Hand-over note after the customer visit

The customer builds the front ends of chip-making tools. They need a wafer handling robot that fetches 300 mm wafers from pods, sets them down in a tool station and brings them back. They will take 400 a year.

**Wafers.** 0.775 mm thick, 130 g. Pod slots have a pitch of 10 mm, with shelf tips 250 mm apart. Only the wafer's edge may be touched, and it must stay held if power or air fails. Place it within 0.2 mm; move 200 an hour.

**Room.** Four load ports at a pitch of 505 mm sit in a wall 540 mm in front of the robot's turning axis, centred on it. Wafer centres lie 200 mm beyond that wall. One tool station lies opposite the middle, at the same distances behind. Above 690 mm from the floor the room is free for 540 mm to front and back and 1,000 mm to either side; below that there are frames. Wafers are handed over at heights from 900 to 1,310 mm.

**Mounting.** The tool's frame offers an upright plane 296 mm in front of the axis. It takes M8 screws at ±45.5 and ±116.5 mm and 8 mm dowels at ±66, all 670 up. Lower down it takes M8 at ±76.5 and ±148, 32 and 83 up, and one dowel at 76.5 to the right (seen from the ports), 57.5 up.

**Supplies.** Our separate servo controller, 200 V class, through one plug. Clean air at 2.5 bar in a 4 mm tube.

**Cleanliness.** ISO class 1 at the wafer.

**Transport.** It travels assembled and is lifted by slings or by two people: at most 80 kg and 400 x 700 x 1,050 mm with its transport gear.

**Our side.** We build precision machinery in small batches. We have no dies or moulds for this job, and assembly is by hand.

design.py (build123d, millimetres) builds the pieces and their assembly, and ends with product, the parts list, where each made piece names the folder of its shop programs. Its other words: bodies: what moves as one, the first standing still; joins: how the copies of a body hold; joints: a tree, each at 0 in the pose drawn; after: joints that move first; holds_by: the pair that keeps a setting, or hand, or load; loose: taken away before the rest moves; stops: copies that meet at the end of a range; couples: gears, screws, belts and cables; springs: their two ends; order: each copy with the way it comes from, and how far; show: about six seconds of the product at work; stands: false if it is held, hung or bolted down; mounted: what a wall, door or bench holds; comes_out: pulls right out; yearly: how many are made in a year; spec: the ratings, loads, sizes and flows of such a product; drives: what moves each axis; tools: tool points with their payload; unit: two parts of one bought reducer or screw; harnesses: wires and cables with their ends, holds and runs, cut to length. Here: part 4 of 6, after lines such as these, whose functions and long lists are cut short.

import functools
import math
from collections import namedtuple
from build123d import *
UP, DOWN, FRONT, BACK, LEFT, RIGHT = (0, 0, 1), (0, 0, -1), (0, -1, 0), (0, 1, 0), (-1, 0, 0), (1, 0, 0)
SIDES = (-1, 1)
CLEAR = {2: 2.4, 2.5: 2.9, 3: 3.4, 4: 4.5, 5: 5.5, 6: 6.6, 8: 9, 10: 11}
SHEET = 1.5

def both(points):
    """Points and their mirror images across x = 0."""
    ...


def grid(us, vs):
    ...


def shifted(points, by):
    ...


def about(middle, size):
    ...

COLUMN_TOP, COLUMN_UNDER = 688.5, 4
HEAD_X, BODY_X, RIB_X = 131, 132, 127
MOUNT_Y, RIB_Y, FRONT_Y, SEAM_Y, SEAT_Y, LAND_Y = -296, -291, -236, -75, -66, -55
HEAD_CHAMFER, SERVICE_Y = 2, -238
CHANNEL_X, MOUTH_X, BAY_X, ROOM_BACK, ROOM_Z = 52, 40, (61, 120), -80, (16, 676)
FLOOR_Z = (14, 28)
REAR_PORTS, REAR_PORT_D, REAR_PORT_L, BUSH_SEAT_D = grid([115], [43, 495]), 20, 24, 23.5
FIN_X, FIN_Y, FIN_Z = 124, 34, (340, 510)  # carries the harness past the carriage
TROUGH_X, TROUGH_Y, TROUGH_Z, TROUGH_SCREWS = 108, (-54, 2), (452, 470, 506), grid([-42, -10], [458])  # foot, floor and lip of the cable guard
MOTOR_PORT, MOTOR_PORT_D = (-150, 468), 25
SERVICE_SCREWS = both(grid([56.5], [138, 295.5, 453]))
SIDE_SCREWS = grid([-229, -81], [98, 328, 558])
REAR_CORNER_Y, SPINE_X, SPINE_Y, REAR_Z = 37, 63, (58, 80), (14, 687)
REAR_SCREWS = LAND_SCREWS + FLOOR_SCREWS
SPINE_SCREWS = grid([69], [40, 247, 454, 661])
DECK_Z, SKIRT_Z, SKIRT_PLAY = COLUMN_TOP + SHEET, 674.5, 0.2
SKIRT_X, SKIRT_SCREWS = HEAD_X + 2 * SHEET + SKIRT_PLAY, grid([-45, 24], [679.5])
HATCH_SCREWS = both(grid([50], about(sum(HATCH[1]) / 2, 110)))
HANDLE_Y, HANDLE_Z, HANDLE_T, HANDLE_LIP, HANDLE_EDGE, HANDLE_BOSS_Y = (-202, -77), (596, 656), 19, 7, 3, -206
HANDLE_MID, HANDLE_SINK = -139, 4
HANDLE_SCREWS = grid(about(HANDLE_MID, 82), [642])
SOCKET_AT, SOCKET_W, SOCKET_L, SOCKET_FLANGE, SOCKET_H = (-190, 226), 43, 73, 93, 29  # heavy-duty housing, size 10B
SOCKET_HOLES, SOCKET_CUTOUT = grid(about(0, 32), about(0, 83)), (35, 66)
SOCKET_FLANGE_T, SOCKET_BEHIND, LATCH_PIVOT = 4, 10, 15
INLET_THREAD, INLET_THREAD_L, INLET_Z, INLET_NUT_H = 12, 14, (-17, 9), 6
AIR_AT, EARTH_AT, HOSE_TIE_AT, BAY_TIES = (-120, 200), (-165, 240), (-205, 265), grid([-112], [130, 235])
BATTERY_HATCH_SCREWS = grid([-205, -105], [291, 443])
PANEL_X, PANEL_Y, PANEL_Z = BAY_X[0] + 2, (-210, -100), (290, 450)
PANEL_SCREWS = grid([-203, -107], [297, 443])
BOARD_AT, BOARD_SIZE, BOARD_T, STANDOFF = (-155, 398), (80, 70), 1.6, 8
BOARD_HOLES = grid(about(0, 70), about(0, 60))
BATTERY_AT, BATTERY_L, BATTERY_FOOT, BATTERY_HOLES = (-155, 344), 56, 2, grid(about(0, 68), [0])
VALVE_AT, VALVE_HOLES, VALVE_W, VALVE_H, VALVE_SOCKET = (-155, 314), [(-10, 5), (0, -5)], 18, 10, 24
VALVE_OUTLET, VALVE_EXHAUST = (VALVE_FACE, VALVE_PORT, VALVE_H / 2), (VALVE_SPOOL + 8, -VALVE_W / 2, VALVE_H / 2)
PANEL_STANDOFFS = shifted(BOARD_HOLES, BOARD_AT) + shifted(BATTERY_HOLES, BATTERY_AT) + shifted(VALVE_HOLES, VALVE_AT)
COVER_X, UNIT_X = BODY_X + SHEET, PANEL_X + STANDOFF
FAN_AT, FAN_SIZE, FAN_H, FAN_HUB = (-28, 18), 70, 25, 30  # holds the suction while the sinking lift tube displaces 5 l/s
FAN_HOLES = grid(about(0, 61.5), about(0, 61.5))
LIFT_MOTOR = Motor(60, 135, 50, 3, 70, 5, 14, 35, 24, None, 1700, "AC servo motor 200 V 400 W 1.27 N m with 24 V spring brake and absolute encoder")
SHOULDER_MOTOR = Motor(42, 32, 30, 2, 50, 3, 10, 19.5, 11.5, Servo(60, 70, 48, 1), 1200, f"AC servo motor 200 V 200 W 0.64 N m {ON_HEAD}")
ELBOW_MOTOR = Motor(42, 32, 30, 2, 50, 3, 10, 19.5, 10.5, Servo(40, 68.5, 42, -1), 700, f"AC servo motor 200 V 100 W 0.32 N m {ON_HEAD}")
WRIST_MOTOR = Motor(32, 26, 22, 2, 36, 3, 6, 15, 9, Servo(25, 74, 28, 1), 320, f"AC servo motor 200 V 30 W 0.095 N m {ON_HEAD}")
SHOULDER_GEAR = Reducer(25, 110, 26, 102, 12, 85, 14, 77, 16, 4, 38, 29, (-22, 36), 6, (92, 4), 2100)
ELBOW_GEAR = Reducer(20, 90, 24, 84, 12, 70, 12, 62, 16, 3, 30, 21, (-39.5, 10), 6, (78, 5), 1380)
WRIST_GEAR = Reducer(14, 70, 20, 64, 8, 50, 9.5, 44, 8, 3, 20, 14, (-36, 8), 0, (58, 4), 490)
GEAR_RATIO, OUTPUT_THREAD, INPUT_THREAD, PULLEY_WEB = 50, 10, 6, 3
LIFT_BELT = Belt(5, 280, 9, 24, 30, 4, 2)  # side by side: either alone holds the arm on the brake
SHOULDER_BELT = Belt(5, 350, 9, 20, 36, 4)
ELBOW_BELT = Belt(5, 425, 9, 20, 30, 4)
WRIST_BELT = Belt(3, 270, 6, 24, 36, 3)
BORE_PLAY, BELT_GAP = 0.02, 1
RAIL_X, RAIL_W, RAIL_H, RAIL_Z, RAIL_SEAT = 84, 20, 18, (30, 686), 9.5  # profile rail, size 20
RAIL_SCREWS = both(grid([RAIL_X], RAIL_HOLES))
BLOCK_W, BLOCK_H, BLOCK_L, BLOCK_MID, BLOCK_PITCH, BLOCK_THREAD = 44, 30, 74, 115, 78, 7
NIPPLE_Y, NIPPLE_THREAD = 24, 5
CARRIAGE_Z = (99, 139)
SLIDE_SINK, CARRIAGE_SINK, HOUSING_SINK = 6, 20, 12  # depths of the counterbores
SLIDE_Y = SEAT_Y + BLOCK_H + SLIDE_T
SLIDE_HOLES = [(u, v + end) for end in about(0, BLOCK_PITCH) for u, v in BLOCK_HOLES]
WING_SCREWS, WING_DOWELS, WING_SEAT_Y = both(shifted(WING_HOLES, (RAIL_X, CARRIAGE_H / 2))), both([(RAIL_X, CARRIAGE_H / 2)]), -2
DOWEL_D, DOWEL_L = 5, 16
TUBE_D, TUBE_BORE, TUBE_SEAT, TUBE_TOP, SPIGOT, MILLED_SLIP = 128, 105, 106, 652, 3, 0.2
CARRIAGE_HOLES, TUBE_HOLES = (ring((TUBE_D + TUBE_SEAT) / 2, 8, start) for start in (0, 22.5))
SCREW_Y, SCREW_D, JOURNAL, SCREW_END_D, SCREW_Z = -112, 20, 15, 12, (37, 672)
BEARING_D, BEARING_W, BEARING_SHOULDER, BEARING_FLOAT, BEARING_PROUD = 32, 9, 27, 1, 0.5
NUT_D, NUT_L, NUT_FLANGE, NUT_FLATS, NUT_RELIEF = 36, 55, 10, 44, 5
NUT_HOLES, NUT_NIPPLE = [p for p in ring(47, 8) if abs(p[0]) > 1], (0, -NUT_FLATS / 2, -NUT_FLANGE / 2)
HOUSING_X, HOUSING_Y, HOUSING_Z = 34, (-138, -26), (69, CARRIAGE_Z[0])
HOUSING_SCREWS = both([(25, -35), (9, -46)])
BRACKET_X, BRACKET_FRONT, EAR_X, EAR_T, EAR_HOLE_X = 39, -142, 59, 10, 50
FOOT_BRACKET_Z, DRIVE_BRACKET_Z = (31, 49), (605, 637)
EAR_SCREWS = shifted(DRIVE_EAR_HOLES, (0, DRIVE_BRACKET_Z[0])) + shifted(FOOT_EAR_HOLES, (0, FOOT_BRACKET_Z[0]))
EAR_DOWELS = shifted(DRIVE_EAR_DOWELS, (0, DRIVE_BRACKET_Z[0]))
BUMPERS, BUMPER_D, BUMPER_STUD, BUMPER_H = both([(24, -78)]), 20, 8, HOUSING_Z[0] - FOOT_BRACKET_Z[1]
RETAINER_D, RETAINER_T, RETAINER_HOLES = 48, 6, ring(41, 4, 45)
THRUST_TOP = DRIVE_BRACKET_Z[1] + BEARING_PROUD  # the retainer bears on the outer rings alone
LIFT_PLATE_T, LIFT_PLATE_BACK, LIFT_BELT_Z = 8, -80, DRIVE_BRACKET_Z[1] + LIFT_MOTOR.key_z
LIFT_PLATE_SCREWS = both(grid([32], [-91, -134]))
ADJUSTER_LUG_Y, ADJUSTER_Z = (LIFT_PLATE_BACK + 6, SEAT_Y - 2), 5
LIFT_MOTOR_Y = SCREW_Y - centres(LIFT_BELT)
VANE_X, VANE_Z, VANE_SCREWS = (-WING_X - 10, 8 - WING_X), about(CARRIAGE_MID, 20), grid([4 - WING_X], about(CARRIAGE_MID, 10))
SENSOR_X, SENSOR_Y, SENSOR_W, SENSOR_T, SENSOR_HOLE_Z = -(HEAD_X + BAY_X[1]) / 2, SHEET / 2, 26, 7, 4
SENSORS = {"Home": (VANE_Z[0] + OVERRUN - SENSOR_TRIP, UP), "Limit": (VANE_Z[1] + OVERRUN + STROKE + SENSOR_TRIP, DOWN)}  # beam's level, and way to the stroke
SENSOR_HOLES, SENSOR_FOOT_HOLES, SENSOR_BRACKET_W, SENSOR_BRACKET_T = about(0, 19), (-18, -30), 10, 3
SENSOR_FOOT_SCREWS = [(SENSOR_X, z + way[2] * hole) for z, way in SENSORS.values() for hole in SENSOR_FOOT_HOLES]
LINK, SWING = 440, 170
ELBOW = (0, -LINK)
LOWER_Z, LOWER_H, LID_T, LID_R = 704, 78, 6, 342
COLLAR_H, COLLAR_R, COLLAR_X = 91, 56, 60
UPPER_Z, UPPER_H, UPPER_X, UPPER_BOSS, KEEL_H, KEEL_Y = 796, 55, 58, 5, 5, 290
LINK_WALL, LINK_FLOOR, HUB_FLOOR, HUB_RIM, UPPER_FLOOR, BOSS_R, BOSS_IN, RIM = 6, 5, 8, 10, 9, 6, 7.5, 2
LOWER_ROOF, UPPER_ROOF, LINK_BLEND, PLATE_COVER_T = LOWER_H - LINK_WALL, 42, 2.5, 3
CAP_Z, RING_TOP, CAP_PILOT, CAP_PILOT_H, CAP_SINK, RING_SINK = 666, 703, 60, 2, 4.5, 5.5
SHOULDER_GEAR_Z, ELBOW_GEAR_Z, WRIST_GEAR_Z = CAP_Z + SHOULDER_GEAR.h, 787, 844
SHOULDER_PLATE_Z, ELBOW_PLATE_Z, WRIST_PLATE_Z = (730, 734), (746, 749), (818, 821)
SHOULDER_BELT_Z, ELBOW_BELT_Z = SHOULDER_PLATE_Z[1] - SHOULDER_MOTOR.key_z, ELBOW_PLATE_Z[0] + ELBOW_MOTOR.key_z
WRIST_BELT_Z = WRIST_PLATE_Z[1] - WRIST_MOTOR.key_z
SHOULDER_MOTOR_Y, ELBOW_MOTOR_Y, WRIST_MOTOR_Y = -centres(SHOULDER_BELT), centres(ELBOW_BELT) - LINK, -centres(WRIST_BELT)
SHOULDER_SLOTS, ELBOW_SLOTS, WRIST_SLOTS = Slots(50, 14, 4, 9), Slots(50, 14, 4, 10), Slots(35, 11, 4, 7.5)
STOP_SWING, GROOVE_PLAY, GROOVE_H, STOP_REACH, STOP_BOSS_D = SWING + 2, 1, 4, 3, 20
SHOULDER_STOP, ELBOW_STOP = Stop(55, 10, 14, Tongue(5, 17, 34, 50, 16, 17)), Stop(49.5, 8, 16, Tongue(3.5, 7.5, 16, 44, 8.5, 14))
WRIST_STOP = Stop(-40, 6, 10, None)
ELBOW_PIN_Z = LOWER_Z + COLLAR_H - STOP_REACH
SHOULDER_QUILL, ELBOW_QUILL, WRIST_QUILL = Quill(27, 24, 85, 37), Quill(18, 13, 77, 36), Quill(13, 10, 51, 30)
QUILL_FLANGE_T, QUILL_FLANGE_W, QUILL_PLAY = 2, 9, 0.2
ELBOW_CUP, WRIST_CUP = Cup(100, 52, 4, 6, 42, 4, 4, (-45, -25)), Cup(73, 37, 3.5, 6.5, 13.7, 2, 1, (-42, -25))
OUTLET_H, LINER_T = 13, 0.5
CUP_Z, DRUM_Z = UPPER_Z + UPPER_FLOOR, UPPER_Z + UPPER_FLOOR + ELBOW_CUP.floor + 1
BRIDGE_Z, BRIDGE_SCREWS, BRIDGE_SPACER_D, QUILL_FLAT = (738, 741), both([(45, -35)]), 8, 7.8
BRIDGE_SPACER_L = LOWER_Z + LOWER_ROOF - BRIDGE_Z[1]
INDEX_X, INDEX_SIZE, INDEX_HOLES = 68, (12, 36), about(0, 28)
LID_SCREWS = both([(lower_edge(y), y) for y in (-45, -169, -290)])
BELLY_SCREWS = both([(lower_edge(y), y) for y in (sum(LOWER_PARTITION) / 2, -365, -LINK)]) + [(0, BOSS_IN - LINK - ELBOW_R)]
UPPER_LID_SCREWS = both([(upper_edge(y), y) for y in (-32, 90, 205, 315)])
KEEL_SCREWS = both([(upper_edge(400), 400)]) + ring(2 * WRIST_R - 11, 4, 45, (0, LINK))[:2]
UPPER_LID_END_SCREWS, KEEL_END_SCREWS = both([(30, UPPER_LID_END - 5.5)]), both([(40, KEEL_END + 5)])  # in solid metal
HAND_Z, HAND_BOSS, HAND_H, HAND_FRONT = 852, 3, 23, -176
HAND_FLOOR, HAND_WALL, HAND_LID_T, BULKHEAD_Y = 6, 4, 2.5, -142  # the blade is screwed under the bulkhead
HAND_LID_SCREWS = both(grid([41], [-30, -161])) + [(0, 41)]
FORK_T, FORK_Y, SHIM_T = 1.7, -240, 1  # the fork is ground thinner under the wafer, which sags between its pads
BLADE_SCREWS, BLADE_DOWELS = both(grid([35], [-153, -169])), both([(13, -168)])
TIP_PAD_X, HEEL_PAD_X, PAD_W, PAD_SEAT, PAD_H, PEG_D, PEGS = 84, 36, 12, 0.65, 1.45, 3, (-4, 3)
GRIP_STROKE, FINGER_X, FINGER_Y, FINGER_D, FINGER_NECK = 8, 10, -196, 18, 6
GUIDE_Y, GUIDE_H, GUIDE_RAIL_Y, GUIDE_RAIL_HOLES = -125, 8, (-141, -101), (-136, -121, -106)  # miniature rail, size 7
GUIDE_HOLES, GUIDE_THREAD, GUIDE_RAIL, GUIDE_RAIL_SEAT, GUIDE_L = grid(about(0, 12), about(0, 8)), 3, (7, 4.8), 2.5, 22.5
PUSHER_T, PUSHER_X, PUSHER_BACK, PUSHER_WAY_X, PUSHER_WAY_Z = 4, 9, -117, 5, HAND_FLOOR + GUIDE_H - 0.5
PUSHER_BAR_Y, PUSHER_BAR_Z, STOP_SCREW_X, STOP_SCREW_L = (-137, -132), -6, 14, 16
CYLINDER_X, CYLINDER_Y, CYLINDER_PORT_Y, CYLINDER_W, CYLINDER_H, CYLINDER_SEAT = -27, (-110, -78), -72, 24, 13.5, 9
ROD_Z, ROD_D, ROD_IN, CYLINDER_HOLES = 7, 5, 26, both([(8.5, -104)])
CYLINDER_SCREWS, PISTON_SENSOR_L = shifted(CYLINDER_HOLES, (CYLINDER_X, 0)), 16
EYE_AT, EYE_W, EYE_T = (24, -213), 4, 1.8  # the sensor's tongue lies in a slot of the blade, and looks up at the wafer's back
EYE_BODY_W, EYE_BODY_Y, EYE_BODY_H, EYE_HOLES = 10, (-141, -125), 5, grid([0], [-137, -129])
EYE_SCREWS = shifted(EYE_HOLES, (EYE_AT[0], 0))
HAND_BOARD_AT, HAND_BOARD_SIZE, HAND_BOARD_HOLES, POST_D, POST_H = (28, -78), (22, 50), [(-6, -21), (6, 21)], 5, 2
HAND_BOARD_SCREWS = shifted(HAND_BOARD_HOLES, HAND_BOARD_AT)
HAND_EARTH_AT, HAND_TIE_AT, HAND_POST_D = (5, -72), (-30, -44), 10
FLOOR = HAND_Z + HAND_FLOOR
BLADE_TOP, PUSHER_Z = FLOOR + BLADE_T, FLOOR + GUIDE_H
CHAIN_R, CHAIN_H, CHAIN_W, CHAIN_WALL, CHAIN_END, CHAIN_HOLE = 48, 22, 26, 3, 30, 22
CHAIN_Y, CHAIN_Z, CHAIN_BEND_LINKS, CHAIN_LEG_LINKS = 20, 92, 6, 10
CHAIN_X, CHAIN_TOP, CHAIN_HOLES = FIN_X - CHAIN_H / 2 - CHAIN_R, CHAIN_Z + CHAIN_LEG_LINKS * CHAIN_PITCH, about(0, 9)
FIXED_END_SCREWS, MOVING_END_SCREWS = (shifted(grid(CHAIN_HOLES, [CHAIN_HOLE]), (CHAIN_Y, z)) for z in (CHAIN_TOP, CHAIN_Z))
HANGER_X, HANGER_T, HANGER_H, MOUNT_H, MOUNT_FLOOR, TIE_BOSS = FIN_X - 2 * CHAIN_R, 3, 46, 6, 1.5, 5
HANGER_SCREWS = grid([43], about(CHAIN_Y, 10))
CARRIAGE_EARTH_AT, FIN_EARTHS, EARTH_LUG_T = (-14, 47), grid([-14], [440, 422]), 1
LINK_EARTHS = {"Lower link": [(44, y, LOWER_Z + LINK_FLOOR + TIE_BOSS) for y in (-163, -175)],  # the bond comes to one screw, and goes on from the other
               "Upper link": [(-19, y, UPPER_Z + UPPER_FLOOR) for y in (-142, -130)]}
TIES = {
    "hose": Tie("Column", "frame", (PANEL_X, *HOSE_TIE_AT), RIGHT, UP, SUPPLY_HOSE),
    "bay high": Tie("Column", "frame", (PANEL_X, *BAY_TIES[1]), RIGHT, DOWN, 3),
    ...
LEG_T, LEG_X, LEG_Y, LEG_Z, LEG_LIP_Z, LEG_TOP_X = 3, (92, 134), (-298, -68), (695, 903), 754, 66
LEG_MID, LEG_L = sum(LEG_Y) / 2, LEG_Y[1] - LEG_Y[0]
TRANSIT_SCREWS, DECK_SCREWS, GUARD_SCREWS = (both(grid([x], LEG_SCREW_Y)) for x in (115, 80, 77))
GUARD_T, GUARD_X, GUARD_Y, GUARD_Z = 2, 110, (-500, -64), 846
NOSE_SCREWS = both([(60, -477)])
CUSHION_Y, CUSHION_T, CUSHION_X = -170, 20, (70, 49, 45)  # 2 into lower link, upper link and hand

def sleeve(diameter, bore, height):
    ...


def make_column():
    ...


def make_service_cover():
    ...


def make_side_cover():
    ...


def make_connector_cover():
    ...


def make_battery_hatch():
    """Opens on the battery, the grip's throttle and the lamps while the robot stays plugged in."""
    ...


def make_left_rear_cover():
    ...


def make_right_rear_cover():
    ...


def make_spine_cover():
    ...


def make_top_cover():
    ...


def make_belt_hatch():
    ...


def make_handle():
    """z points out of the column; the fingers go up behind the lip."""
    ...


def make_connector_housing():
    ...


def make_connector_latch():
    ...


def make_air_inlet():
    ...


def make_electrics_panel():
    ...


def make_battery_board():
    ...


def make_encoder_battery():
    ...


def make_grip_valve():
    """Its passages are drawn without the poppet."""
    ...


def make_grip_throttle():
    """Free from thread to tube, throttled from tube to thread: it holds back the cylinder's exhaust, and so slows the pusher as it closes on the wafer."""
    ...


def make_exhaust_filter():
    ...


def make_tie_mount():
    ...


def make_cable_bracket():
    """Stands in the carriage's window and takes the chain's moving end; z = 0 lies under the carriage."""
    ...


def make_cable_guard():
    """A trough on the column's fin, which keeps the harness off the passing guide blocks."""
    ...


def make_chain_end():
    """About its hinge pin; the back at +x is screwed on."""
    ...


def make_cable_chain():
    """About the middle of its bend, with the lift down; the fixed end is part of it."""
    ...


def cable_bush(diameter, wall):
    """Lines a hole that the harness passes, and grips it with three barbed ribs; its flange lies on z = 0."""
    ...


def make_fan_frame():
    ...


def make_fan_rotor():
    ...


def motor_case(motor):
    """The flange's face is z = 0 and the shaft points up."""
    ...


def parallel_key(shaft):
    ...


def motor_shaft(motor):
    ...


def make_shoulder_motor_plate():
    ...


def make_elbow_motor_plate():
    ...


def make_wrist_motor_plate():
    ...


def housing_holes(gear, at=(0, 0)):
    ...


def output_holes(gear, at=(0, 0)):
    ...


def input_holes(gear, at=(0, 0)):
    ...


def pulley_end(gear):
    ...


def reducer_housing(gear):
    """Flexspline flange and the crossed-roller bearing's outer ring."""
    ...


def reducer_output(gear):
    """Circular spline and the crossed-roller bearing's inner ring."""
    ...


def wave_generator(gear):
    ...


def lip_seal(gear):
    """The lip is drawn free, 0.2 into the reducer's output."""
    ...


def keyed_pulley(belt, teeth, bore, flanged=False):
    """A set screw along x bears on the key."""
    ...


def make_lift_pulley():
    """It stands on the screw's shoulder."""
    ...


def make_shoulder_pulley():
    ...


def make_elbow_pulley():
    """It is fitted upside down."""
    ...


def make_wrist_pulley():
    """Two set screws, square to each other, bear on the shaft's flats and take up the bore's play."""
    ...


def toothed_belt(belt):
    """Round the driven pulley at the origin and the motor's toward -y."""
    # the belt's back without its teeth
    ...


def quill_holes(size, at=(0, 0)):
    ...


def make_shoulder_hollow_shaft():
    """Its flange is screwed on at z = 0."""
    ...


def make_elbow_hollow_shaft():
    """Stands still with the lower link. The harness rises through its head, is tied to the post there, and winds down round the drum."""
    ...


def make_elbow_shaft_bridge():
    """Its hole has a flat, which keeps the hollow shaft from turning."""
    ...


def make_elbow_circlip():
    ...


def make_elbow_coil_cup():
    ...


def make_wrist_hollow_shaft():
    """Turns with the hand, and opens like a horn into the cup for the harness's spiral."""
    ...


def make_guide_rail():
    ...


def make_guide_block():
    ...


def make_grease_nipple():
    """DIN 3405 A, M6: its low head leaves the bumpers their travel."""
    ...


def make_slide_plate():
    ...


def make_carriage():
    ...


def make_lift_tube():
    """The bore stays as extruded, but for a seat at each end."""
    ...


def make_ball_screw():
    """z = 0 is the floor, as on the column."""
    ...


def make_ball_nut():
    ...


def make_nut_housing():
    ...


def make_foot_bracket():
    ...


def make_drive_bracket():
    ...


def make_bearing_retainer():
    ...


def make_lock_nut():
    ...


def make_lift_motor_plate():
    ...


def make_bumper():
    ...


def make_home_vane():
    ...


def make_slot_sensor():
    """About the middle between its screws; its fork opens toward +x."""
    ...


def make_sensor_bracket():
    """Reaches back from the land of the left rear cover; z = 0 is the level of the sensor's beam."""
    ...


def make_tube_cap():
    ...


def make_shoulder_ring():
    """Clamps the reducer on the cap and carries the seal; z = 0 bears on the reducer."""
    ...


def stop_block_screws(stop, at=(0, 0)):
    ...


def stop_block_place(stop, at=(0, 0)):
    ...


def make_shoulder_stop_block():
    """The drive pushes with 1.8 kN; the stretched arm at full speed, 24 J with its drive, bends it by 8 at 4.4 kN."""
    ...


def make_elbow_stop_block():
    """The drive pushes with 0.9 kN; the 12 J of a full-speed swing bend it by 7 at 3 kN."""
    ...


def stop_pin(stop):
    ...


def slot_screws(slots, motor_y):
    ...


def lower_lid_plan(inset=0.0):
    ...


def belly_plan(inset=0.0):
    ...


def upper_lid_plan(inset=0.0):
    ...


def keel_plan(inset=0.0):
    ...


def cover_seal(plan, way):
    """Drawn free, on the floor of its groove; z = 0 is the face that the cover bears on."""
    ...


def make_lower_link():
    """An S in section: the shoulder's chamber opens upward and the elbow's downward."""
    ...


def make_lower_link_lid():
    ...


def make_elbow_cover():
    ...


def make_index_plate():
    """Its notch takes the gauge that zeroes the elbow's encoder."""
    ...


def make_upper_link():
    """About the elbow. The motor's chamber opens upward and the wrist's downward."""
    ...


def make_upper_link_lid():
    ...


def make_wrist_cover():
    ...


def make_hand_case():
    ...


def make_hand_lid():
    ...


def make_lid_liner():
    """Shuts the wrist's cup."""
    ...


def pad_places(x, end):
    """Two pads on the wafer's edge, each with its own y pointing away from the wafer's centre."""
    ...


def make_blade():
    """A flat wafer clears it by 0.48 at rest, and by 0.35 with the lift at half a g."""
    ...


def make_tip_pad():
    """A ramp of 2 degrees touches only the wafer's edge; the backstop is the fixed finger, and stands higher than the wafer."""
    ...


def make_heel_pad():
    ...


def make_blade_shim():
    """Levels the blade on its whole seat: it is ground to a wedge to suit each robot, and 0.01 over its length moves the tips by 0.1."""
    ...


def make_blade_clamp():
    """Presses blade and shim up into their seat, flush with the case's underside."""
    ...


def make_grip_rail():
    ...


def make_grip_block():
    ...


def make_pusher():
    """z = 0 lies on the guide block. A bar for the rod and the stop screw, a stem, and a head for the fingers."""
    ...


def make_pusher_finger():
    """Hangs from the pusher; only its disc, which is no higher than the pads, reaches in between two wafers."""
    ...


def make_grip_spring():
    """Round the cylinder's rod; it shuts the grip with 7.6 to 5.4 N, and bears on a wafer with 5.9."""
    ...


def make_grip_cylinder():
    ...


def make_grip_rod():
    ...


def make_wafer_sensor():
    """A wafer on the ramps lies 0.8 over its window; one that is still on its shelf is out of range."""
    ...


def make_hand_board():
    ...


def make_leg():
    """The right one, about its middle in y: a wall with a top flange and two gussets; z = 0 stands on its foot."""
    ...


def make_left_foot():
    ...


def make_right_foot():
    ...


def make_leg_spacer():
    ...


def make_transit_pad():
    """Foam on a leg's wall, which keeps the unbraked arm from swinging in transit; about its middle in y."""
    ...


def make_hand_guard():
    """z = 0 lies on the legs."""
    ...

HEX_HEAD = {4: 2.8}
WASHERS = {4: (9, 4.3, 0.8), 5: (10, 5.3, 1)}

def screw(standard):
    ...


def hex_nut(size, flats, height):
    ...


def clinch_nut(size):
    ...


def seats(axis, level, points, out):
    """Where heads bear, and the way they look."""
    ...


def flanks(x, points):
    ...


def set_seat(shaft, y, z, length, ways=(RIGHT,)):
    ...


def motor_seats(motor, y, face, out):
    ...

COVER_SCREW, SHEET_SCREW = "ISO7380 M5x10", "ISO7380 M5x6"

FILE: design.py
PLATE_SEATS = {  # screw, level, places and way of the washers over the motor plates' slots
    "Lift": (5, DRIVE_BRACKET_Z[1] + LIFT_PLATE_T, LIFT_PLATE_SCREWS, UP),
    "Shoulder": (SHOULDER_SLOTS.screw, SHOULDER_PLATE_Z[1], slot_screws(SHOULDER_SLOTS, SHOULDER_MOTOR_Y), UP),
    "Elbow": (ELBOW_SLOTS.screw, ELBOW_PLATE_Z[0], slot_screws(ELBOW_SLOTS, ELBOW_MOTOR_Y), DOWN),
    "Wrist": (WRIST_SLOTS.screw, WRIST_PLATE_Z[1], slot_screws(WRIST_SLOTS, WRIST_MOTOR_Y), UP),
}


def plate_washers(axis):
    size, level, points, out = PLATE_SEATS[axis]
    return placed(sleeve(*WASHERS[size]), seats("z", level, points, out))


def on_washers(axis):
    size, level, points, out = PLATE_SEATS[axis]
    return seats("z", level + out[2] * WASHERS[size][2], points, out)


# Screws on what moves, set screws and the belt adjuster go in with low-outgassing thread lock; earth screws with a toothed lug.
SCREWS = {
    "Service cover screw": (COVER_SCREW, seats("y", SERVICE_Y - SHEET, SERVICE_SCREWS, FRONT)),
    "Side cover screw": (COVER_SCREW, flanks(COVER_X, SIDE_SCREWS)),
    "Rear cover screw": (COVER_SCREW, flanks(HEAD_X + SHEET, REAR_SCREWS)),
    "Spine cover screw": (SHEET_SCREW, flanks(SPINE_X, SPINE_SCREWS)),
    "Skirt screw": (SHEET_SCREW, flanks(SKIRT_X, SKIRT_SCREWS)),
    "Top cover screw": (COVER_SCREW, seats("z", DECK_Z, DECK_SCREWS, UP)),
    "Hatch screw": ("ISO7380 M4x10", seats("z", DECK_Z + SHEET, HATCH_SCREWS, UP)),
    "Battery hatch screw": ("ISO7380 M4x6", seats("x", COVER_X + SHEET, BATTERY_HATCH_SCREWS, RIGHT)),
    "Handle screw": ("ISO4762 M6x25", flanks(BODY_X + HANDLE_T - HANDLE_SINK, HANDLE_SCREWS)),
    "Connector screw": ("ISO4762 M4x8", seats("x", COVER_X + SOCKET_FLANGE_T, shifted(SOCKET_HOLES, SOCKET_AT), RIGHT)),

    "Panel screw": ("ISO7380 M4x10", seats("x", PANEL_X + SHEET, PANEL_SCREWS, RIGHT)),
    "Earth screw": ("ISO4762 M4x8", seats("x", PANEL_X + EARTH_LUG_T, [EARTH_AT], RIGHT)),
    "Fin earth screw": ("ISO4762 M4x6", seats("x", FIN_X - EARTH_LUG_T, FIN_EARTHS, LEFT)),
    **{f"{link} earth screw": ("ISO4762 M4x6", [((x, y, z + EARTH_LUG_T), UP) for x, y, z in points]) for link, points in LINK_EARTHS.items()},
    "Carriage earth screw": ("ISO4762 M4x8", seats("z", CARRIAGE_Z[0] - EARTH_LUG_T, [CARRIAGE_EARTH_AT], DOWN)),
    "Hand earth screw": ("ISO4762 M3x6", seats("z", FLOOR + POST_H + EARTH_LUG_T, [HAND_EARTH_AT], UP)),
    "Board screw": ("ISO4762 M3x6", seats("x", UNIT_X + BOARD_T, shifted(BOARD_HOLES, BOARD_AT), RIGHT)),
    "Battery screw": ("ISO4762 M3x6", seats("x", UNIT_X + BATTERY_FOOT, shifted(BATTERY_HOLES, BATTERY_AT), RIGHT)),
    "Valve screw": ("ISO4762 M3x16", seats("x", UNIT_X + VALVE_H, shifted(VALVE_HOLES, VALVE_AT), RIGHT)),
    "Fan screw": ("ISO4762 M4x35", seats("z", FLOOR_Z[1] + FAN_H, shifted(FAN_HOLES, FAN_AT), UP)),
    "Tie mount screw": ("ISO7380 M3x5", [(Vector(tie.seat) + Vector(tie.out) * MOUNT_FLOOR, tie.out) for tie in TIES.values()]),
    "Cable bracket screw": ("ISO4762 M3x8", seats("z", CARRIAGE_Z[0] - HANGER_T, HANGER_SCREWS, DOWN)),
    "Cable guard screw": ("ISO7380 M3x8", seats("x", FIN_X - SHEET, TROUGH_SCREWS, LEFT)),
    "Chain screw": ("ISO7380 M3x8", seats("x", FIN_X - CHAIN_WALL, FIXED_END_SCREWS, LEFT)),
    "Chain end screw": ("ISO7380 M3x6", seats("x", HANGER_X - CHAIN_WALL, MOVING_END_SCREWS, LEFT)),
    "Rail screw": ("ISO4762 M5x20", seats("y", SEAT_Y + RAIL_SEAT, RAIL_SCREWS, BACK)),
    "Block screw": ("ISO4762 M5x16", seats("y", SLIDE_Y - SLIDE_SINK, both(shifted(SLIDE_HOLES, (RAIL_X, BLOCK_MID))), BACK)),
    "Carriage screw": ("ISO4762 M6x30", seats("y", WING_SEAT_Y, shifted(WING_SCREWS, (0, CARRIAGE_Z[0])), BACK)),
    "Tube screw": ("ISO4762 M5x30", seats("z", CARRIAGE_Z[0] + CARRIAGE_SINK, CARRIAGE_HOLES, DOWN)),
    "Housing screw": ("ISO4762 M6x30", seats("z", HOUSING_Z[0] + HOUSING_SINK, HOUSING_SCREWS, DOWN)),
    "Nut screw": ("ISO7380 M5x20", seats("z", HOUSING_Z[0] - NUT_FLANGE, shifted(NUT_HOLES, (0, SCREW_Y)), DOWN)),  # low heads, for the bumpers' travel
    "Bracket screw": ("ISO4762 M6x20", seats("y", SEAT_Y + EAR_T, EAR_SCREWS, BACK)),
    "Retainer screw": ("ISO4762 M3x12", seats("z", THRUST_TOP + RETAINER_T, shifted(RETAINER_HOLES, (0, SCREW_Y)), UP)),
    "Lift plate screw": ("ISO4762 M5x20", on_washers("Lift")),
    "Lift motor screw": ("ISO4762 M5x14", motor_seats(LIFT_MOTOR, LIFT_MOTOR_Y, DRIVE_BRACKET_Z[1], DOWN)),
    "Belt adjuster": ("ISO4017 M4x10", [((0, LIFT_PLATE_BACK + HEX_HEAD[4], DRIVE_BRACKET_Z[1] + ADJUSTER_Z), FRONT)]),
    "Lift set screw": ("ISO4026 M4x6", set_seat(LIFT_MOTOR.shaft, LIFT_MOTOR_Y, LIFT_BELT_Z, 6)),
    "Lift pulley screw": ("ISO4026 M4x6", set_seat(SCREW_END_D, SCREW_Y, LIFT_BELT_Z, 6)),
    "Vane screw": ("ISO4762 M3x8", seats("y", SHEET, VANE_SCREWS, BACK)),
    **{f"{name} sensor screw": ("ISO4762 M3x10", seats("z", z + way[2] * SENSOR_T / 2, shifted(grid([0], SENSOR_HOLES), (SENSOR_X, SENSOR_Y)), way))
       for name, (z, way) in SENSORS.items()},
    "Sensor bracket screw": ("ISO4762 M3x8", seats("y", LAND_Y + SENSOR_BRACKET_T, SENSOR_FOOT_SCREWS, BACK)),
    "Cap screw": ("ISO4762 M4x20", seats("z", CAP_Z - CAP_SINK, TUBE_HOLES, UP)),
    "Shoulder flange screw": ("ISO7380 M3x6", seats("z", TUBE_TOP - SPIGOT - QUILL_FLANGE_T, quill_holes(SHOULDER_QUILL), DOWN)),
    "Shoulder housing screw": ("ISO4762 M4x40", seats("z", RING_TOP - RING_SINK, housing_holes(SHOULDER_GEAR), UP)),
    "Shoulder output screw": ("ISO4762 M4x14", seats("z", LOWER_Z + HUB_FLOOR, output_holes(SHOULDER_GEAR), UP)),
    "Shoulder plate screw": ("ISO4762 M4x12", on_washers("Shoulder")),
    "Shoulder motor screw": ("ISO4762 M3x10", motor_seats(SHOULDER_MOTOR, SHOULDER_MOTOR_Y, SHOULDER_PLATE_Z[1], UP)),
    "Shoulder set screw": ("ISO4026 M4x6", set_seat(SHOULDER_MOTOR.shaft, SHOULDER_MOTOR_Y, SHOULDER_BELT_Z, 6)),
    "Shoulder pulley screw": ("ISO7380 M3x8", seats("z", SHOULDER_GEAR_Z + pulley_end(SHOULDER_GEAR) + PULLEY_WEB, input_holes(SHOULDER_GEAR), UP)),
    "Stop block screw": ("ISO10642 M2.5x8", seats("z", LOWER_Z, stop_block_screws(SHOULDER_STOP), DOWN)
                         + seats("z", LOWER_Z + COLLAR_H, stop_block_screws(ELBOW_STOP, ELBOW), UP)),
    "Elbow cup screw": ("ISO10642 M3x10", seats("z", CUP_Z + ELBOW_CUP.floor, quill_holes(ELBOW_QUILL, ELBOW), UP)),
    "Bridge screw": ("ISO4762 M4x45", seats("z", BRIDGE_Z[0], shifted(BRIDGE_SCREWS, ELBOW), DOWN)),
    "Elbow housing screw": ("ISO4762 M3x30", seats("z", ELBOW_GEAR_Z - ELBOW_GEAR.h, housing_holes(ELBOW_GEAR, ELBOW), DOWN)),
    "Elbow output screw": ("ISO4762 M3x12", seats("z", UPPER_Z + UPPER_FLOOR, output_holes(ELBOW_GEAR, ELBOW), UP)),
    "Elbow plate screw": ("ISO4762 M4x12", on_washers("Elbow")),
    "Elbow motor screw": ("ISO4762 M3x10", motor_seats(ELBOW_MOTOR, ELBOW_MOTOR_Y, ELBOW_PLATE_Z[0], DOWN)),
    "Elbow set screw": ("ISO4026 M4x6", set_seat(ELBOW_MOTOR.shaft, ELBOW_MOTOR_Y, ELBOW_BELT_Z, 6)),
    "Elbow pulley screw": ("ISO7380 M3x8", seats("z", ELBOW_GEAR_Z + pulley_end(ELBOW_GEAR) - PULLEY_WEB, input_holes(ELBOW_GEAR, ELBOW), DOWN)),
    "Wrist flange screw": ("ISO10642 M3x10", seats("z", FLOOR + WRIST_CUP.floor, quill_holes(WRIST_QUILL), UP)),
    "Wrist housing screw": ("ISO4762 M3x25", seats("z", WRIST_GEAR_Z - WRIST_GEAR.h, housing_holes(WRIST_GEAR), DOWN)),
    "Wrist output screw": ("ISO4762 M3x12", seats("z", FLOOR, output_holes(WRIST_GEAR), UP)),
    "Wrist plate screw": ("ISO4762 M4x10", on_washers("Wrist")),
    "Wrist motor screw": ("ISO4762 M3x10", motor_seats(WRIST_MOTOR, WRIST_MOTOR_Y, WRIST_PLATE_Z[1], UP)),
    "Wrist set screw": ("ISO4026 M3x5", set_seat(WRIST_MOTOR.shaft, WRIST_MOTOR_Y, WRIST_BELT_Z, 5)),
    "Wrist pulley screw": ("ISO4026 M3x5", set_seat(WRIST_GEAR.shaft, 0, WRIST_BELT_Z, 5, (RIGHT, BACK))),
    "Lower lid screw": ("ISO10642 M4x12", seats("z", LOWER_Z + LOWER_H + LID_T, LID_SCREWS, UP)),
    "Elbow cover screw": ("ISO7380 M4x10", seats("z", LOWER_Z, BELLY_SCREWS, DOWN)),
    "Index screw": ("ISO4762 M3x6", seats("z", LOWER_Z + LOWER_H + SHEET, shifted(grid([INDEX_X], INDEX_HOLES), ELBOW), UP)),
    "Upper lid screw": ("ISO10642 M3x8", seats("z", UPPER_Z + UPPER_H, shifted(UPPER_LID_SCREWS + UPPER_LID_END_SCREWS, ELBOW), UP)),
    "Wrist cover screw": ("ISO10642 M2.5x8", seats("z", UPPER_Z - KEEL_H, shifted(KEEL_SCREWS + KEEL_END_SCREWS, ELBOW), DOWN)),
    "Hand lid screw": ("ISO10642 M2.5x8", seats("z", HAND_Z + HAND_H, HAND_LID_SCREWS, UP)),
    "Blade screw": ("ISO10642 M3x12", seats("z", HAND_Z + HAND_BOSS, BLADE_SCREWS, DOWN)),
    "Grip rail screw": ("ISO4762 M2x5", seats("z", FLOOR + GUIDE_RAIL_SEAT, grid([0], GUIDE_RAIL_HOLES), UP)),
    "Pusher screw": ("ISO4762 M2x6", seats("z", PUSHER_Z + PUSHER_T, shifted(GUIDE_HOLES, (0, GUIDE_Y)), UP)),
    "Finger screw": ("ISO4762 M2x8", seats("z", PUSHER_Z + PUSHER_T, both([(FINGER_X, FINGER_Y)]), UP)),
    "Cylinder screw": ("ISO4762 M3x12", seats("z", FLOOR + CYLINDER_SEAT, CYLINDER_SCREWS, UP)),
    "Grip stop screw": (f"ISO4762 M3x{STOP_SCREW_L}", [((STOP_SCREW_X, BULKHEAD_Y + STOP_SCREW_L, FLOOR + ROD_Z), BACK)]),
    "Wafer sensor screw": ("ISO4762 M2x8", seats("z", FLOOR + EYE_BODY_H, EYE_SCREWS, UP)),
    "Hand board screw": ("ISO4762 M2.5x6", seats("z", FLOOR + POST_H + BOARD_T, HAND_BOARD_SCREWS, UP)),
    "Guard screw": ("ISO7380 M5x8", seats("z", LEG_Z[1] + GUARD_T, GUARD_SCREWS, UP)),
    "Nose screw": (SHEET_SCREW, seats("z", LEG_Z[1] + 2 * GUARD_T, NOSE_SCREWS, UP)),
    "Transit screw": ("ISO4762 M8x25", seats("z", LEG_Z[0] + LEG_T, TRANSIT_SCREWS, UP)),
}


def placed(piece, places):
    return [Plane(point, z_dir=out).location * piece for point, out in places]


def screws(name):
    standard, places = SCREWS[name]
    return placed(screw(standard), places)


def motor_part(axis, build):
    motor, place = MOTORS[axis]
    return place * build(motor)


def on_flank(x, at, side=1):
    """For what is mounted on a side of the column: its z points outward and its y up."""
    return Plane((side * x, *at), x_dir=(0, side, 0), z_dir=(side, 0, 0)).location


FLIP, HALF_TURN = Rot(X=180), Rot(Z=180)
MOTORS = {
    "Lift": (LIFT_MOTOR, Pos(0, LIFT_MOTOR_Y, DRIVE_BRACKET_Z[1])),
    "Shoulder": (SHOULDER_MOTOR, Pos(0, SHOULDER_MOTOR_Y, SHOULDER_PLATE_Z[1]) * FLIP),
    "Elbow": (ELBOW_MOTOR, Pos(0, ELBOW_MOTOR_Y, ELBOW_PLATE_Z[0])),
    "Wrist": (WRIST_MOTOR, Pos(0, WRIST_MOTOR_Y, WRIST_PLATE_Z[1]) * FLIP),
}
NIPPLES = [*[place for end, out in zip(about(BLOCK_MID, BLOCK_PITCH + BLOCK_L), (DOWN, UP)) for place in seats("z", end, both([(RAIL_X, SEAT_Y + NIPPLE_Y)]), out)],
           (Vector(0, SCREW_Y, HOUSING_Z[0]) + NUT_NIPPLE, FRONT)]
SPRING_ENDS = [(CYLINDER_X, y, FLOOR + ROD_Z) for y in (CYLINDER_Y[0], PUSHER_BAR_Y[1])]

if __name__ == "__main__":
    handle, rail, block, slide_plate, leg = make_handle(), make_guide_rail(), make_guide_block(), make_slide_plate(), make_leg()
    tip_pad, heel_pad, tie_mount, dowel = make_tip_pad(), make_heel_pad(), make_tie_mount(), sleeve(DOWEL_D, 0, DOWEL_L)
    inner_ring, outer_ring, sensor_bracket = sleeve(20.4, JOURNAL, BEARING_W), sleeve(BEARING_D, 20.5, BEARING_W), make_sensor_bracket()
    thrust_places = [((0, SCREW_Y, THRUST_TOP - k * BEARING_W), UP) for k in (2, 1)]
    cover_nuts = [place for side in SIDES for x, points in ((HEAD_X, SKIRT_SCREWS), (SPINE_X - 2 * SHEET, SPINE_SCREWS))
                  for place in seats("x", side * x, points, (-side, 0, 0))]
    assembly = Compound(children=[
        Pos() * make_column(),  # Column-1
        Pos(Y=SERVICE_Y) * make_service_cover(),  # Service cover-1
        Pos(X=-COVER_X) * make_side_cover(),  # Side cover-1
        Pos(X=BODY_X) * make_connector_cover(),  # Connector cover-1
        Pos() * make_left_rear_cover(),  # Left rear cover-1
        Pos() * make_right_rear_cover(),  # Right rear cover-1
        Pos() * make_spine_cover(),  # Spine cover-1
        Pos(Z=COLUMN_TOP) * make_top_cover(),  # Top cover-1
        Pos(Z=DECK_Z) * make_belt_hatch(),  # Belt hatch-1
        *placed(clinch_nut(5), cover_nuts),  # Cover nut
        *[on_flank(BODY_X, (HANDLE_MID, HANDLE_Z[0]), side) * handle for side in SIDES],  # Handle
        on_flank(COVER_X, SOCKET_AT) * make_connector_housing(),  # Connector housing-1
        on_flank(COVER_X + LATCH_PIVOT, SOCKET_AT) * make_connector_latch(),  # Connector latch-1
        *placed(clinch_nut(4), seats("x", BODY_X, shifted(SOCKET_HOLES, SOCKET_AT) + BATTERY_HATCH_SCREWS, LEFT)),  # Connector nut
        Pos(X=COVER_X) * make_battery_hatch(),  # Battery hatch-1
        on_flank(COVER_X, AIR_AT) * make_air_inlet(),  # Air inlet-1
        on_flank(BODY_X - INLET_NUT_H, AIR_AT) * hex_nut(INLET_THREAD, 18, INLET_NUT_H),  # Air inlet nut-1
        Pos(X=PANEL_X) * make_electrics_panel(),  # Electrics panel-1
        *placed(sleeve(4.2, 3, STANDOFF), seats("x", PANEL_X, PANEL_STANDOFFS, RIGHT)),  # Standoff
        on_flank(UNIT_X, BOARD_AT) * make_battery_board(),  # Battery board-1
        on_flank(UNIT_X, BATTERY_AT) * make_encoder_battery(),  # Encoder battery-1
        on_flank(UNIT_X, VALVE_AT) * make_grip_valve(),  # Grip valve-1
        on_flank(UNIT_X, VALVE_AT) * Pos(VALVE_OUTLET) * make_grip_throttle(),  # Grip throttle-1
        on_flank(UNIT_X, VALVE_AT) * Plane(VALVE_EXHAUST, z_dir=FRONT).location * make_exhaust_filter(),  # Exhaust filter-1
        Pos(*FAN_AT, FLOOR_Z[1]) * make_fan_frame(),  # Fan frame-1
        Pos(*FAN_AT, FLOOR_Z[1]) * make_fan_rotor(),  # Fan rotor-1
        *[Plane(tie.seat, x_dir=Vector(tie.along).cross(Vector(tie.out)), z_dir=tie.out).location * tie_mount for tie in TIES.values()],  # Tie mount
        Pos(Z=CARRIAGE_Z[0]) * make_cable_bracket(),  # Cable bracket-1
        Pos() * make_cable_guard(),  # Cable guard-1
        Pos(CHAIN_X, CHAIN_Y, CHAIN_Z) * make_cable_chain(),  # Cable chain-1
        Pos(CHAIN_X - CHAIN_R, CHAIN_Y, CHAIN_Z) * make_chain_end(),  # Chain end-1
        *placed(cable_bush(REAR_PORT_D, SEAT_Y - ROOM_BACK), seats("y", SEAT_Y, REAR_PORTS, BACK)),  # Rear bush
        on_flank(BAY_X[0], MOTOR_PORT) * cable_bush(MOTOR_PORT_D, BAY_X[0] - CHANNEL_X),  # Motor bush-1

        *[Pos(side * RAIL_X, SEAT_Y, RAIL_Z[0]) * rail for side in SIDES],  # Guide rail
        *[Pos(side * RAIL_X, SEAT_Y, z) * block for side in SIDES for z in about(BLOCK_MID, BLOCK_PITCH)],  # Guide block
        *[Pos(side * RAIL_X, SLIDE_Y, BLOCK_MID) * slide_plate for side in SIDES],  # Slide plate
        *placed(make_grease_nipple(), NIPPLES),  # Grease nipple
        *placed(dowel, seats("y", SLIDE_Y - DOWEL_L / 2, shifted(WING_DOWELS, (0, CARRIAGE_Z[0])), BACK)),  # Carriage dowel
        *placed(dowel, seats("y", SEAT_Y - DOWEL_L / 2, EAR_DOWELS, BACK)),  # Bracket dowel
        Pos(Z=CARRIAGE_Z[0]) * make_carriage(),  # Carriage-1
        Pos(Z=CARRIAGE_Z[1]) * make_lift_tube(),  # Lift tube-1
        Pos(Y=SCREW_Y) * make_ball_screw(),  # Ball screw-1
        Pos(0, SCREW_Y, HOUSING_Z[0]) * make_ball_nut(),  # Ball nut-1
        Pos(Z=HOUSING_Z[0]) * make_nut_housing(),  # Nut housing-1
        Pos(Z=FOOT_BRACKET_Z[0]) * make_foot_bracket(),  # Foot bracket-1
        Pos(0, SCREW_Y, FOOT_BRACKET_Z[1] - BEARING_W) * inner_ring,  # Foot bearing inner-1
        Pos(0, SCREW_Y, FOOT_BRACKET_Z[1] - BEARING_W) * outer_ring,  # Foot bearing outer-1
        Pos(Z=DRIVE_BRACKET_Z[0]) * make_drive_bracket(),  # Drive bracket-1
        *placed(inner_ring, thrust_places),  # Thrust bearing inner
        *placed(outer_ring, thrust_places),  # Thrust bearing outer
        Pos(0, SCREW_Y, THRUST_TOP) * make_bearing_retainer(),  # Bearing retainer-1
        Pos(0, SCREW_Y, THRUST_TOP) * make_lock_nut(),  # Lock nut-1
        *placed(make_bumper(), seats("z", FOOT_BRACKET_Z[1], BUMPERS, UP) + seats("z", DRIVE_BRACKET_Z[0], BUMPERS, DOWN)),  # Bumper
        Pos(Z=DRIVE_BRACKET_Z[1]) * make_lift_motor_plate(),  # Lift motor plate-1
        *plate_washers("Lift"),  # Lift plate washer
        motor_part("Lift", motor_case),  # Lift motor case-1
        motor_part("Lift", motor_shaft),  # Lift motor shaft-1
        Pos(0, LIFT_MOTOR_Y, LIFT_BELT_Z) * keyed_pulley(LIFT_BELT, LIFT_BELT.small, LIFT_MOTOR.shaft, True),  # Lift motor pulley-1
        Pos(0, SCREW_Y, LIFT_BELT_Z) * make_lift_pulley(),  # Lift pulley-1
        Pos(0, SCREW_Y, LIFT_BELT_Z) * parallel_key(SCREW_END_D),  # Screw key-1
        Pos(0, LIFT_MOTOR_Y, LIFT_BELT_Z) * parallel_key(LIFT_MOTOR.shaft),  # Lift key-1
        *placed(toothed_belt(LIFT_BELT), [((0, SCREW_Y, z), UP) for z in about(LIFT_BELT_Z, LIFT_BELT.width + BELT_GAP)]),  # Lift belt
        Pos() * make_home_vane(),  # Home vane-1
        Pos(SENSOR_X, SENSOR_Y, SENSORS["Home"][0]) * make_slot_sensor(),  # Home sensor-1
        Pos(SENSOR_X, SENSOR_Y, SENSORS["Limit"][0]) * make_slot_sensor(),  # Limit sensor-1
        *[Pos(SENSOR_X, 0, z) * Rot(Y=180 * (way == DOWN)) * sensor_bracket for z, way in SENSORS.values()],  # Sensor bracket

        Pos(Z=TUBE_TOP) * make_tube_cap(),  # Tube cap-1
        Pos(Z=TUBE_TOP - SPIGOT) * FLIP * make_shoulder_hollow_shaft(),  # Shoulder hollow shaft-1
        Pos(Z=SHOULDER_GEAR_Z) * reducer_housing(SHOULDER_GEAR),  # Shoulder reducer housing-1
        Pos(Z=SHOULDER_GEAR_Z) * reducer_output(SHOULDER_GEAR),  # Shoulder reducer output-1
        Pos(Z=SHOULDER_GEAR_Z) * wave_generator(SHOULDER_GEAR),  # Shoulder wave generator-1
        Pos(Z=SHOULDER_GEAR_Z) * make_shoulder_ring(),  # Shoulder ring-1
        Pos(Z=RING_TOP - SHOULDER_GEAR.seal[1]) * lip_seal(SHOULDER_GEAR),  # Shoulder seal-1
        Pos(Z=LOWER_Z) * make_lower_link(),  # Lower link-1
        Pos(Z=LOWER_Z + LOWER_H) * make_lower_link_lid(),  # Lower link lid-1
        Pos(Z=LOWER_Z + LOWER_H) * cover_seal(lower_lid_plan, -1),  # Lower lid seal-1
        Pos(Z=LOWER_Z) * make_elbow_cover(),  # Elbow cover-1
        Pos(Z=LOWER_Z + PLATE_COVER_T) * cover_seal(belly_plan, 1),  # Elbow cover seal-1
        Pos(INDEX_X, -LINK, LOWER_Z + LOWER_H) * make_index_plate(),  # Index plate-1
        Pos(0, SHOULDER_MOTOR_Y, SHOULDER_PLATE_Z[0]) * make_shoulder_motor_plate(),  # Shoulder motor plate-1
        *plate_washers("Shoulder"),  # Shoulder plate washer
        motor_part("Shoulder", motor_case),  # Shoulder motor case-1
        motor_part("Shoulder", motor_shaft),  # Shoulder motor shaft-1
        Pos(0, SHOULDER_MOTOR_Y, SHOULDER_BELT_Z) * keyed_pulley(SHOULDER_BELT, SHOULDER_BELT.small, SHOULDER_MOTOR.shaft, True),  # Shoulder motor pulley-1
        Pos(0, SHOULDER_MOTOR_Y, SHOULDER_BELT_Z) * parallel_key(SHOULDER_MOTOR.shaft),  # Shoulder key-1
        Pos(Z=SHOULDER_BELT_Z) * make_shoulder_pulley(),  # Shoulder pulley-1

        Pos(Z=SHOULDER_BELT_Z) * toothed_belt(SHOULDER_BELT),  # Shoulder belt-1

        Pos(*ELBOW, ELBOW_GEAR_Z) * reducer_housing(ELBOW_GEAR),  # Elbow reducer housing-1
        Pos(*ELBOW, ELBOW_GEAR_Z) * reducer_output(ELBOW_GEAR),  # Elbow reducer output-1
        Pos(*ELBOW, ELBOW_GEAR_Z) * wave_generator(ELBOW_GEAR),  # Elbow wave generator-1
        Pos(*ELBOW, LOWER_Z + COLLAR_H - ELBOW_GEAR.seal[1]) * lip_seal(ELBOW_GEAR),  # Elbow seal-1
        Pos(0, ELBOW_MOTOR_Y, ELBOW_PLATE_Z[0]) * make_elbow_motor_plate(),  # Elbow motor plate-1
        *plate_washers("Elbow"),  # Elbow plate washer
        motor_part("Elbow", motor_case),  # Elbow motor case-1
        motor_part("Elbow", motor_shaft),  # Elbow motor shaft-1
        Pos(0, ELBOW_MOTOR_Y, ELBOW_BELT_Z) * keyed_pulley(ELBOW_BELT, ELBOW_BELT.small, ELBOW_MOTOR.shaft, True),  # Elbow motor pulley-1
        Pos(0, ELBOW_MOTOR_Y, ELBOW_BELT_Z) * parallel_key(ELBOW_MOTOR.shaft),  # Elbow key-1
        Pos(*ELBOW, ELBOW_BELT_Z) * FLIP * make_elbow_pulley(),  # Elbow pulley-1
        Pos(*ELBOW, ELBOW_BELT_Z) * HALF_TURN * toothed_belt(ELBOW_BELT),  # Elbow belt-1
        Pos(*ELBOW, DRUM_Z) * make_elbow_hollow_shaft(),  # Elbow hollow shaft-1
        Pos(*ELBOW, BRIDGE_Z[0]) * make_elbow_shaft_bridge(),  # Elbow shaft bridge-1
        *placed(sleeve(BRIDGE_SPACER_D, CLEAR[4], BRIDGE_SPACER_L), seats("z", BRIDGE_Z[1], shifted(BRIDGE_SCREWS, ELBOW), UP)),  # Bridge spacer
        Pos(*ELBOW, BRIDGE_Z[0]) * make_elbow_circlip(),  # Elbow circlip-1
        Pos(*ELBOW, CUP_Z) * make_elbow_coil_cup(),  # Elbow coil cup-1
        Pos(*ELBOW, UPPER_Z) * make_upper_link(),  # Upper link-1
        Pos(*ELBOW, UPPER_Z + UPPER_H - PLATE_COVER_T) * make_upper_link_lid(),  # Upper link lid-1
        Pos(*ELBOW, UPPER_Z + UPPER_H - PLATE_COVER_T) * cover_seal(upper_lid_plan, -1),  # Upper lid seal-1
        Pos(*ELBOW, UPPER_Z - KEEL_H) * make_wrist_cover(),  # Wrist cover-1
        Pos(*ELBOW, UPPER_Z - KEEL_H + PLATE_COVER_T) * cover_seal(keel_plan, 1),  # Wrist cover seal-1

        Pos(Z=WRIST_GEAR_Z) * reducer_housing(WRIST_GEAR),  # Wrist reducer housing-1
        Pos(Z=WRIST_GEAR_Z) * reducer_output(WRIST_GEAR),  # Wrist reducer output-1
        Pos(Z=WRIST_GEAR_Z) * wave_generator(WRIST_GEAR),  # Wrist wave generator-1
        Pos(Z=UPPER_Z + UPPER_H - WRIST_GEAR.seal[1]) * lip_seal(WRIST_GEAR),  # Wrist seal-1
        Pos(0, WRIST_MOTOR_Y, WRIST_PLATE_Z[0]) * make_wrist_motor_plate(),  # Wrist motor plate-1
        *plate_washers("Wrist"),  # Wrist plate washer
        motor_part("Wrist", motor_case),  # Wrist motor case-1
        motor_part("Wrist", motor_shaft),  # Wrist motor shaft-1
        Pos(0, WRIST_MOTOR_Y, WRIST_BELT_Z) * keyed_pulley(WRIST_BELT, WRIST_BELT.small, WRIST_MOTOR.shaft, True),  # Wrist motor pulley-1
        Pos(0, WRIST_MOTOR_Y, WRIST_BELT_Z) * parallel_key(WRIST_MOTOR.shaft),  # Wrist key-1
        Pos(Z=WRIST_BELT_Z) * make_wrist_pulley(),  # Wrist pulley-1
        Pos(Z=WRIST_BELT_Z) * toothed_belt(WRIST_BELT),  # Wrist belt-1
        Pos(Z=FLOOR) * make_wrist_hollow_shaft(),  # Wrist hollow shaft-1
        Pos(0, SHOULDER_STOP.y, LOWER_Z + STOP_REACH) * FLIP * stop_pin(SHOULDER_STOP),  # Shoulder stop pin-1
        Pos(0, ELBOW_STOP.y - LINK, ELBOW_PIN_Z) * stop_pin(ELBOW_STOP),  # Elbow stop pin-1
        Pos(0, WRIST_STOP.y, UPPER_Z + UPPER_H - STOP_REACH) * stop_pin(WRIST_STOP),  # Wrist stop pin-1
        Pos(Z=LOWER_Z) * stop_block_place(SHOULDER_STOP) * Rot(Y=180) * make_shoulder_stop_block(),  # Shoulder stop block-1
        Pos(Z=LOWER_Z + COLLAR_H) * stop_block_place(ELBOW_STOP, ELBOW) * make_elbow_stop_block(),  # Elbow stop block-1

        Pos(Z=HAND_Z) * make_hand_case(),  # Hand case-1
        Pos(Z=HAND_Z + HAND_H - HAND_LID_T) * make_hand_lid(),  # Hand lid-1
        Pos(Z=HAND_Z + HAND_H - HAND_LID_T - LINER_T) * make_lid_liner(),  # Lid liner-1
        Pos(Z=FLOOR) * make_blade(),  # Blade-1
        Pos(Z=BLADE_TOP) * make_blade_shim(),  # Blade shim-1
        *[Pos(Z=FLOOR + FORK_T) * place * tip_pad for place in pad_places(TIP_PAD_X, -1)],  # Tip pad
        *[Pos(Z=BLADE_TOP) * place * heel_pad for place in pad_places(HEEL_PAD_X, 1)],  # Heel pad
        *placed(sleeve(3, 0, 8), seats("z", FLOOR + 0.2, BLADE_DOWELS, UP)),  # Blade dowel
        Pos(Z=HAND_Z + HAND_BOSS) * make_blade_clamp(),  # Blade clamp-1
        *placed(hex_nut(3, 5.5, 2.4), [((STOP_SCREW_X, PUSHER_BAR_Y[1], FLOOR + ROD_Z), BACK)]),  # Grip stop nut
        Pos(Z=FLOOR) * make_grip_rail(),  # Grip rail-1
        Pos(0, GUIDE_Y, FLOOR) * make_grip_block(),  # Grip block-1
        Pos(Z=PUSHER_Z) * make_pusher(),  # Pusher-1
        *placed(make_pusher_finger(), seats("z", PUSHER_Z, both([(FINGER_X, FINGER_Y)]), DOWN)),  # Pusher finger
        Pos(CYLINDER_X, 0, FLOOR) * make_grip_cylinder(),  # Grip cylinder-1
        Pos(CYLINDER_X, 0, FLOOR + ROD_Z) * make_grip_rod(),  # Grip rod-1
        *placed(make_grip_spring(), [(SPRING_ENDS[0], FRONT)]),  # Grip spring
        Pos(EYE_AT[0], 0, FLOOR) * make_wafer_sensor(),  # Wafer sensor-1
        *placed(sleeve(POST_D, 2.7, POST_H), seats("z", FLOOR, HAND_BOARD_SCREWS, UP)),  # Board spacer
        Pos(*HAND_BOARD_AT, FLOOR + POST_H) * make_hand_board(),  # Hand board-1

        Pos(Z=LEG_Z[0]) * make_left_foot(),  # Left foot-1
        Pos(Z=LEG_Z[0]) * make_right_foot(),  # Right foot-1
        *[Pos(0, LEG_MID, LEG_Z[0] + LEG_T) * turn * leg for turn in (HALF_TURN, Pos())],  # Leg
        *placed(make_leg_spacer(), seats("z", DECK_Z, TRANSIT_SCREWS, UP)),  # Leg spacer
        *[Pos(Y=CUSHION_Y) * turn * make_transit_pad() for turn in (HALF_TURN, Pos())],  # Transit pad
        Pos(Z=LEG_Z[1]) * make_hand_guard(),  # Hand guard-1
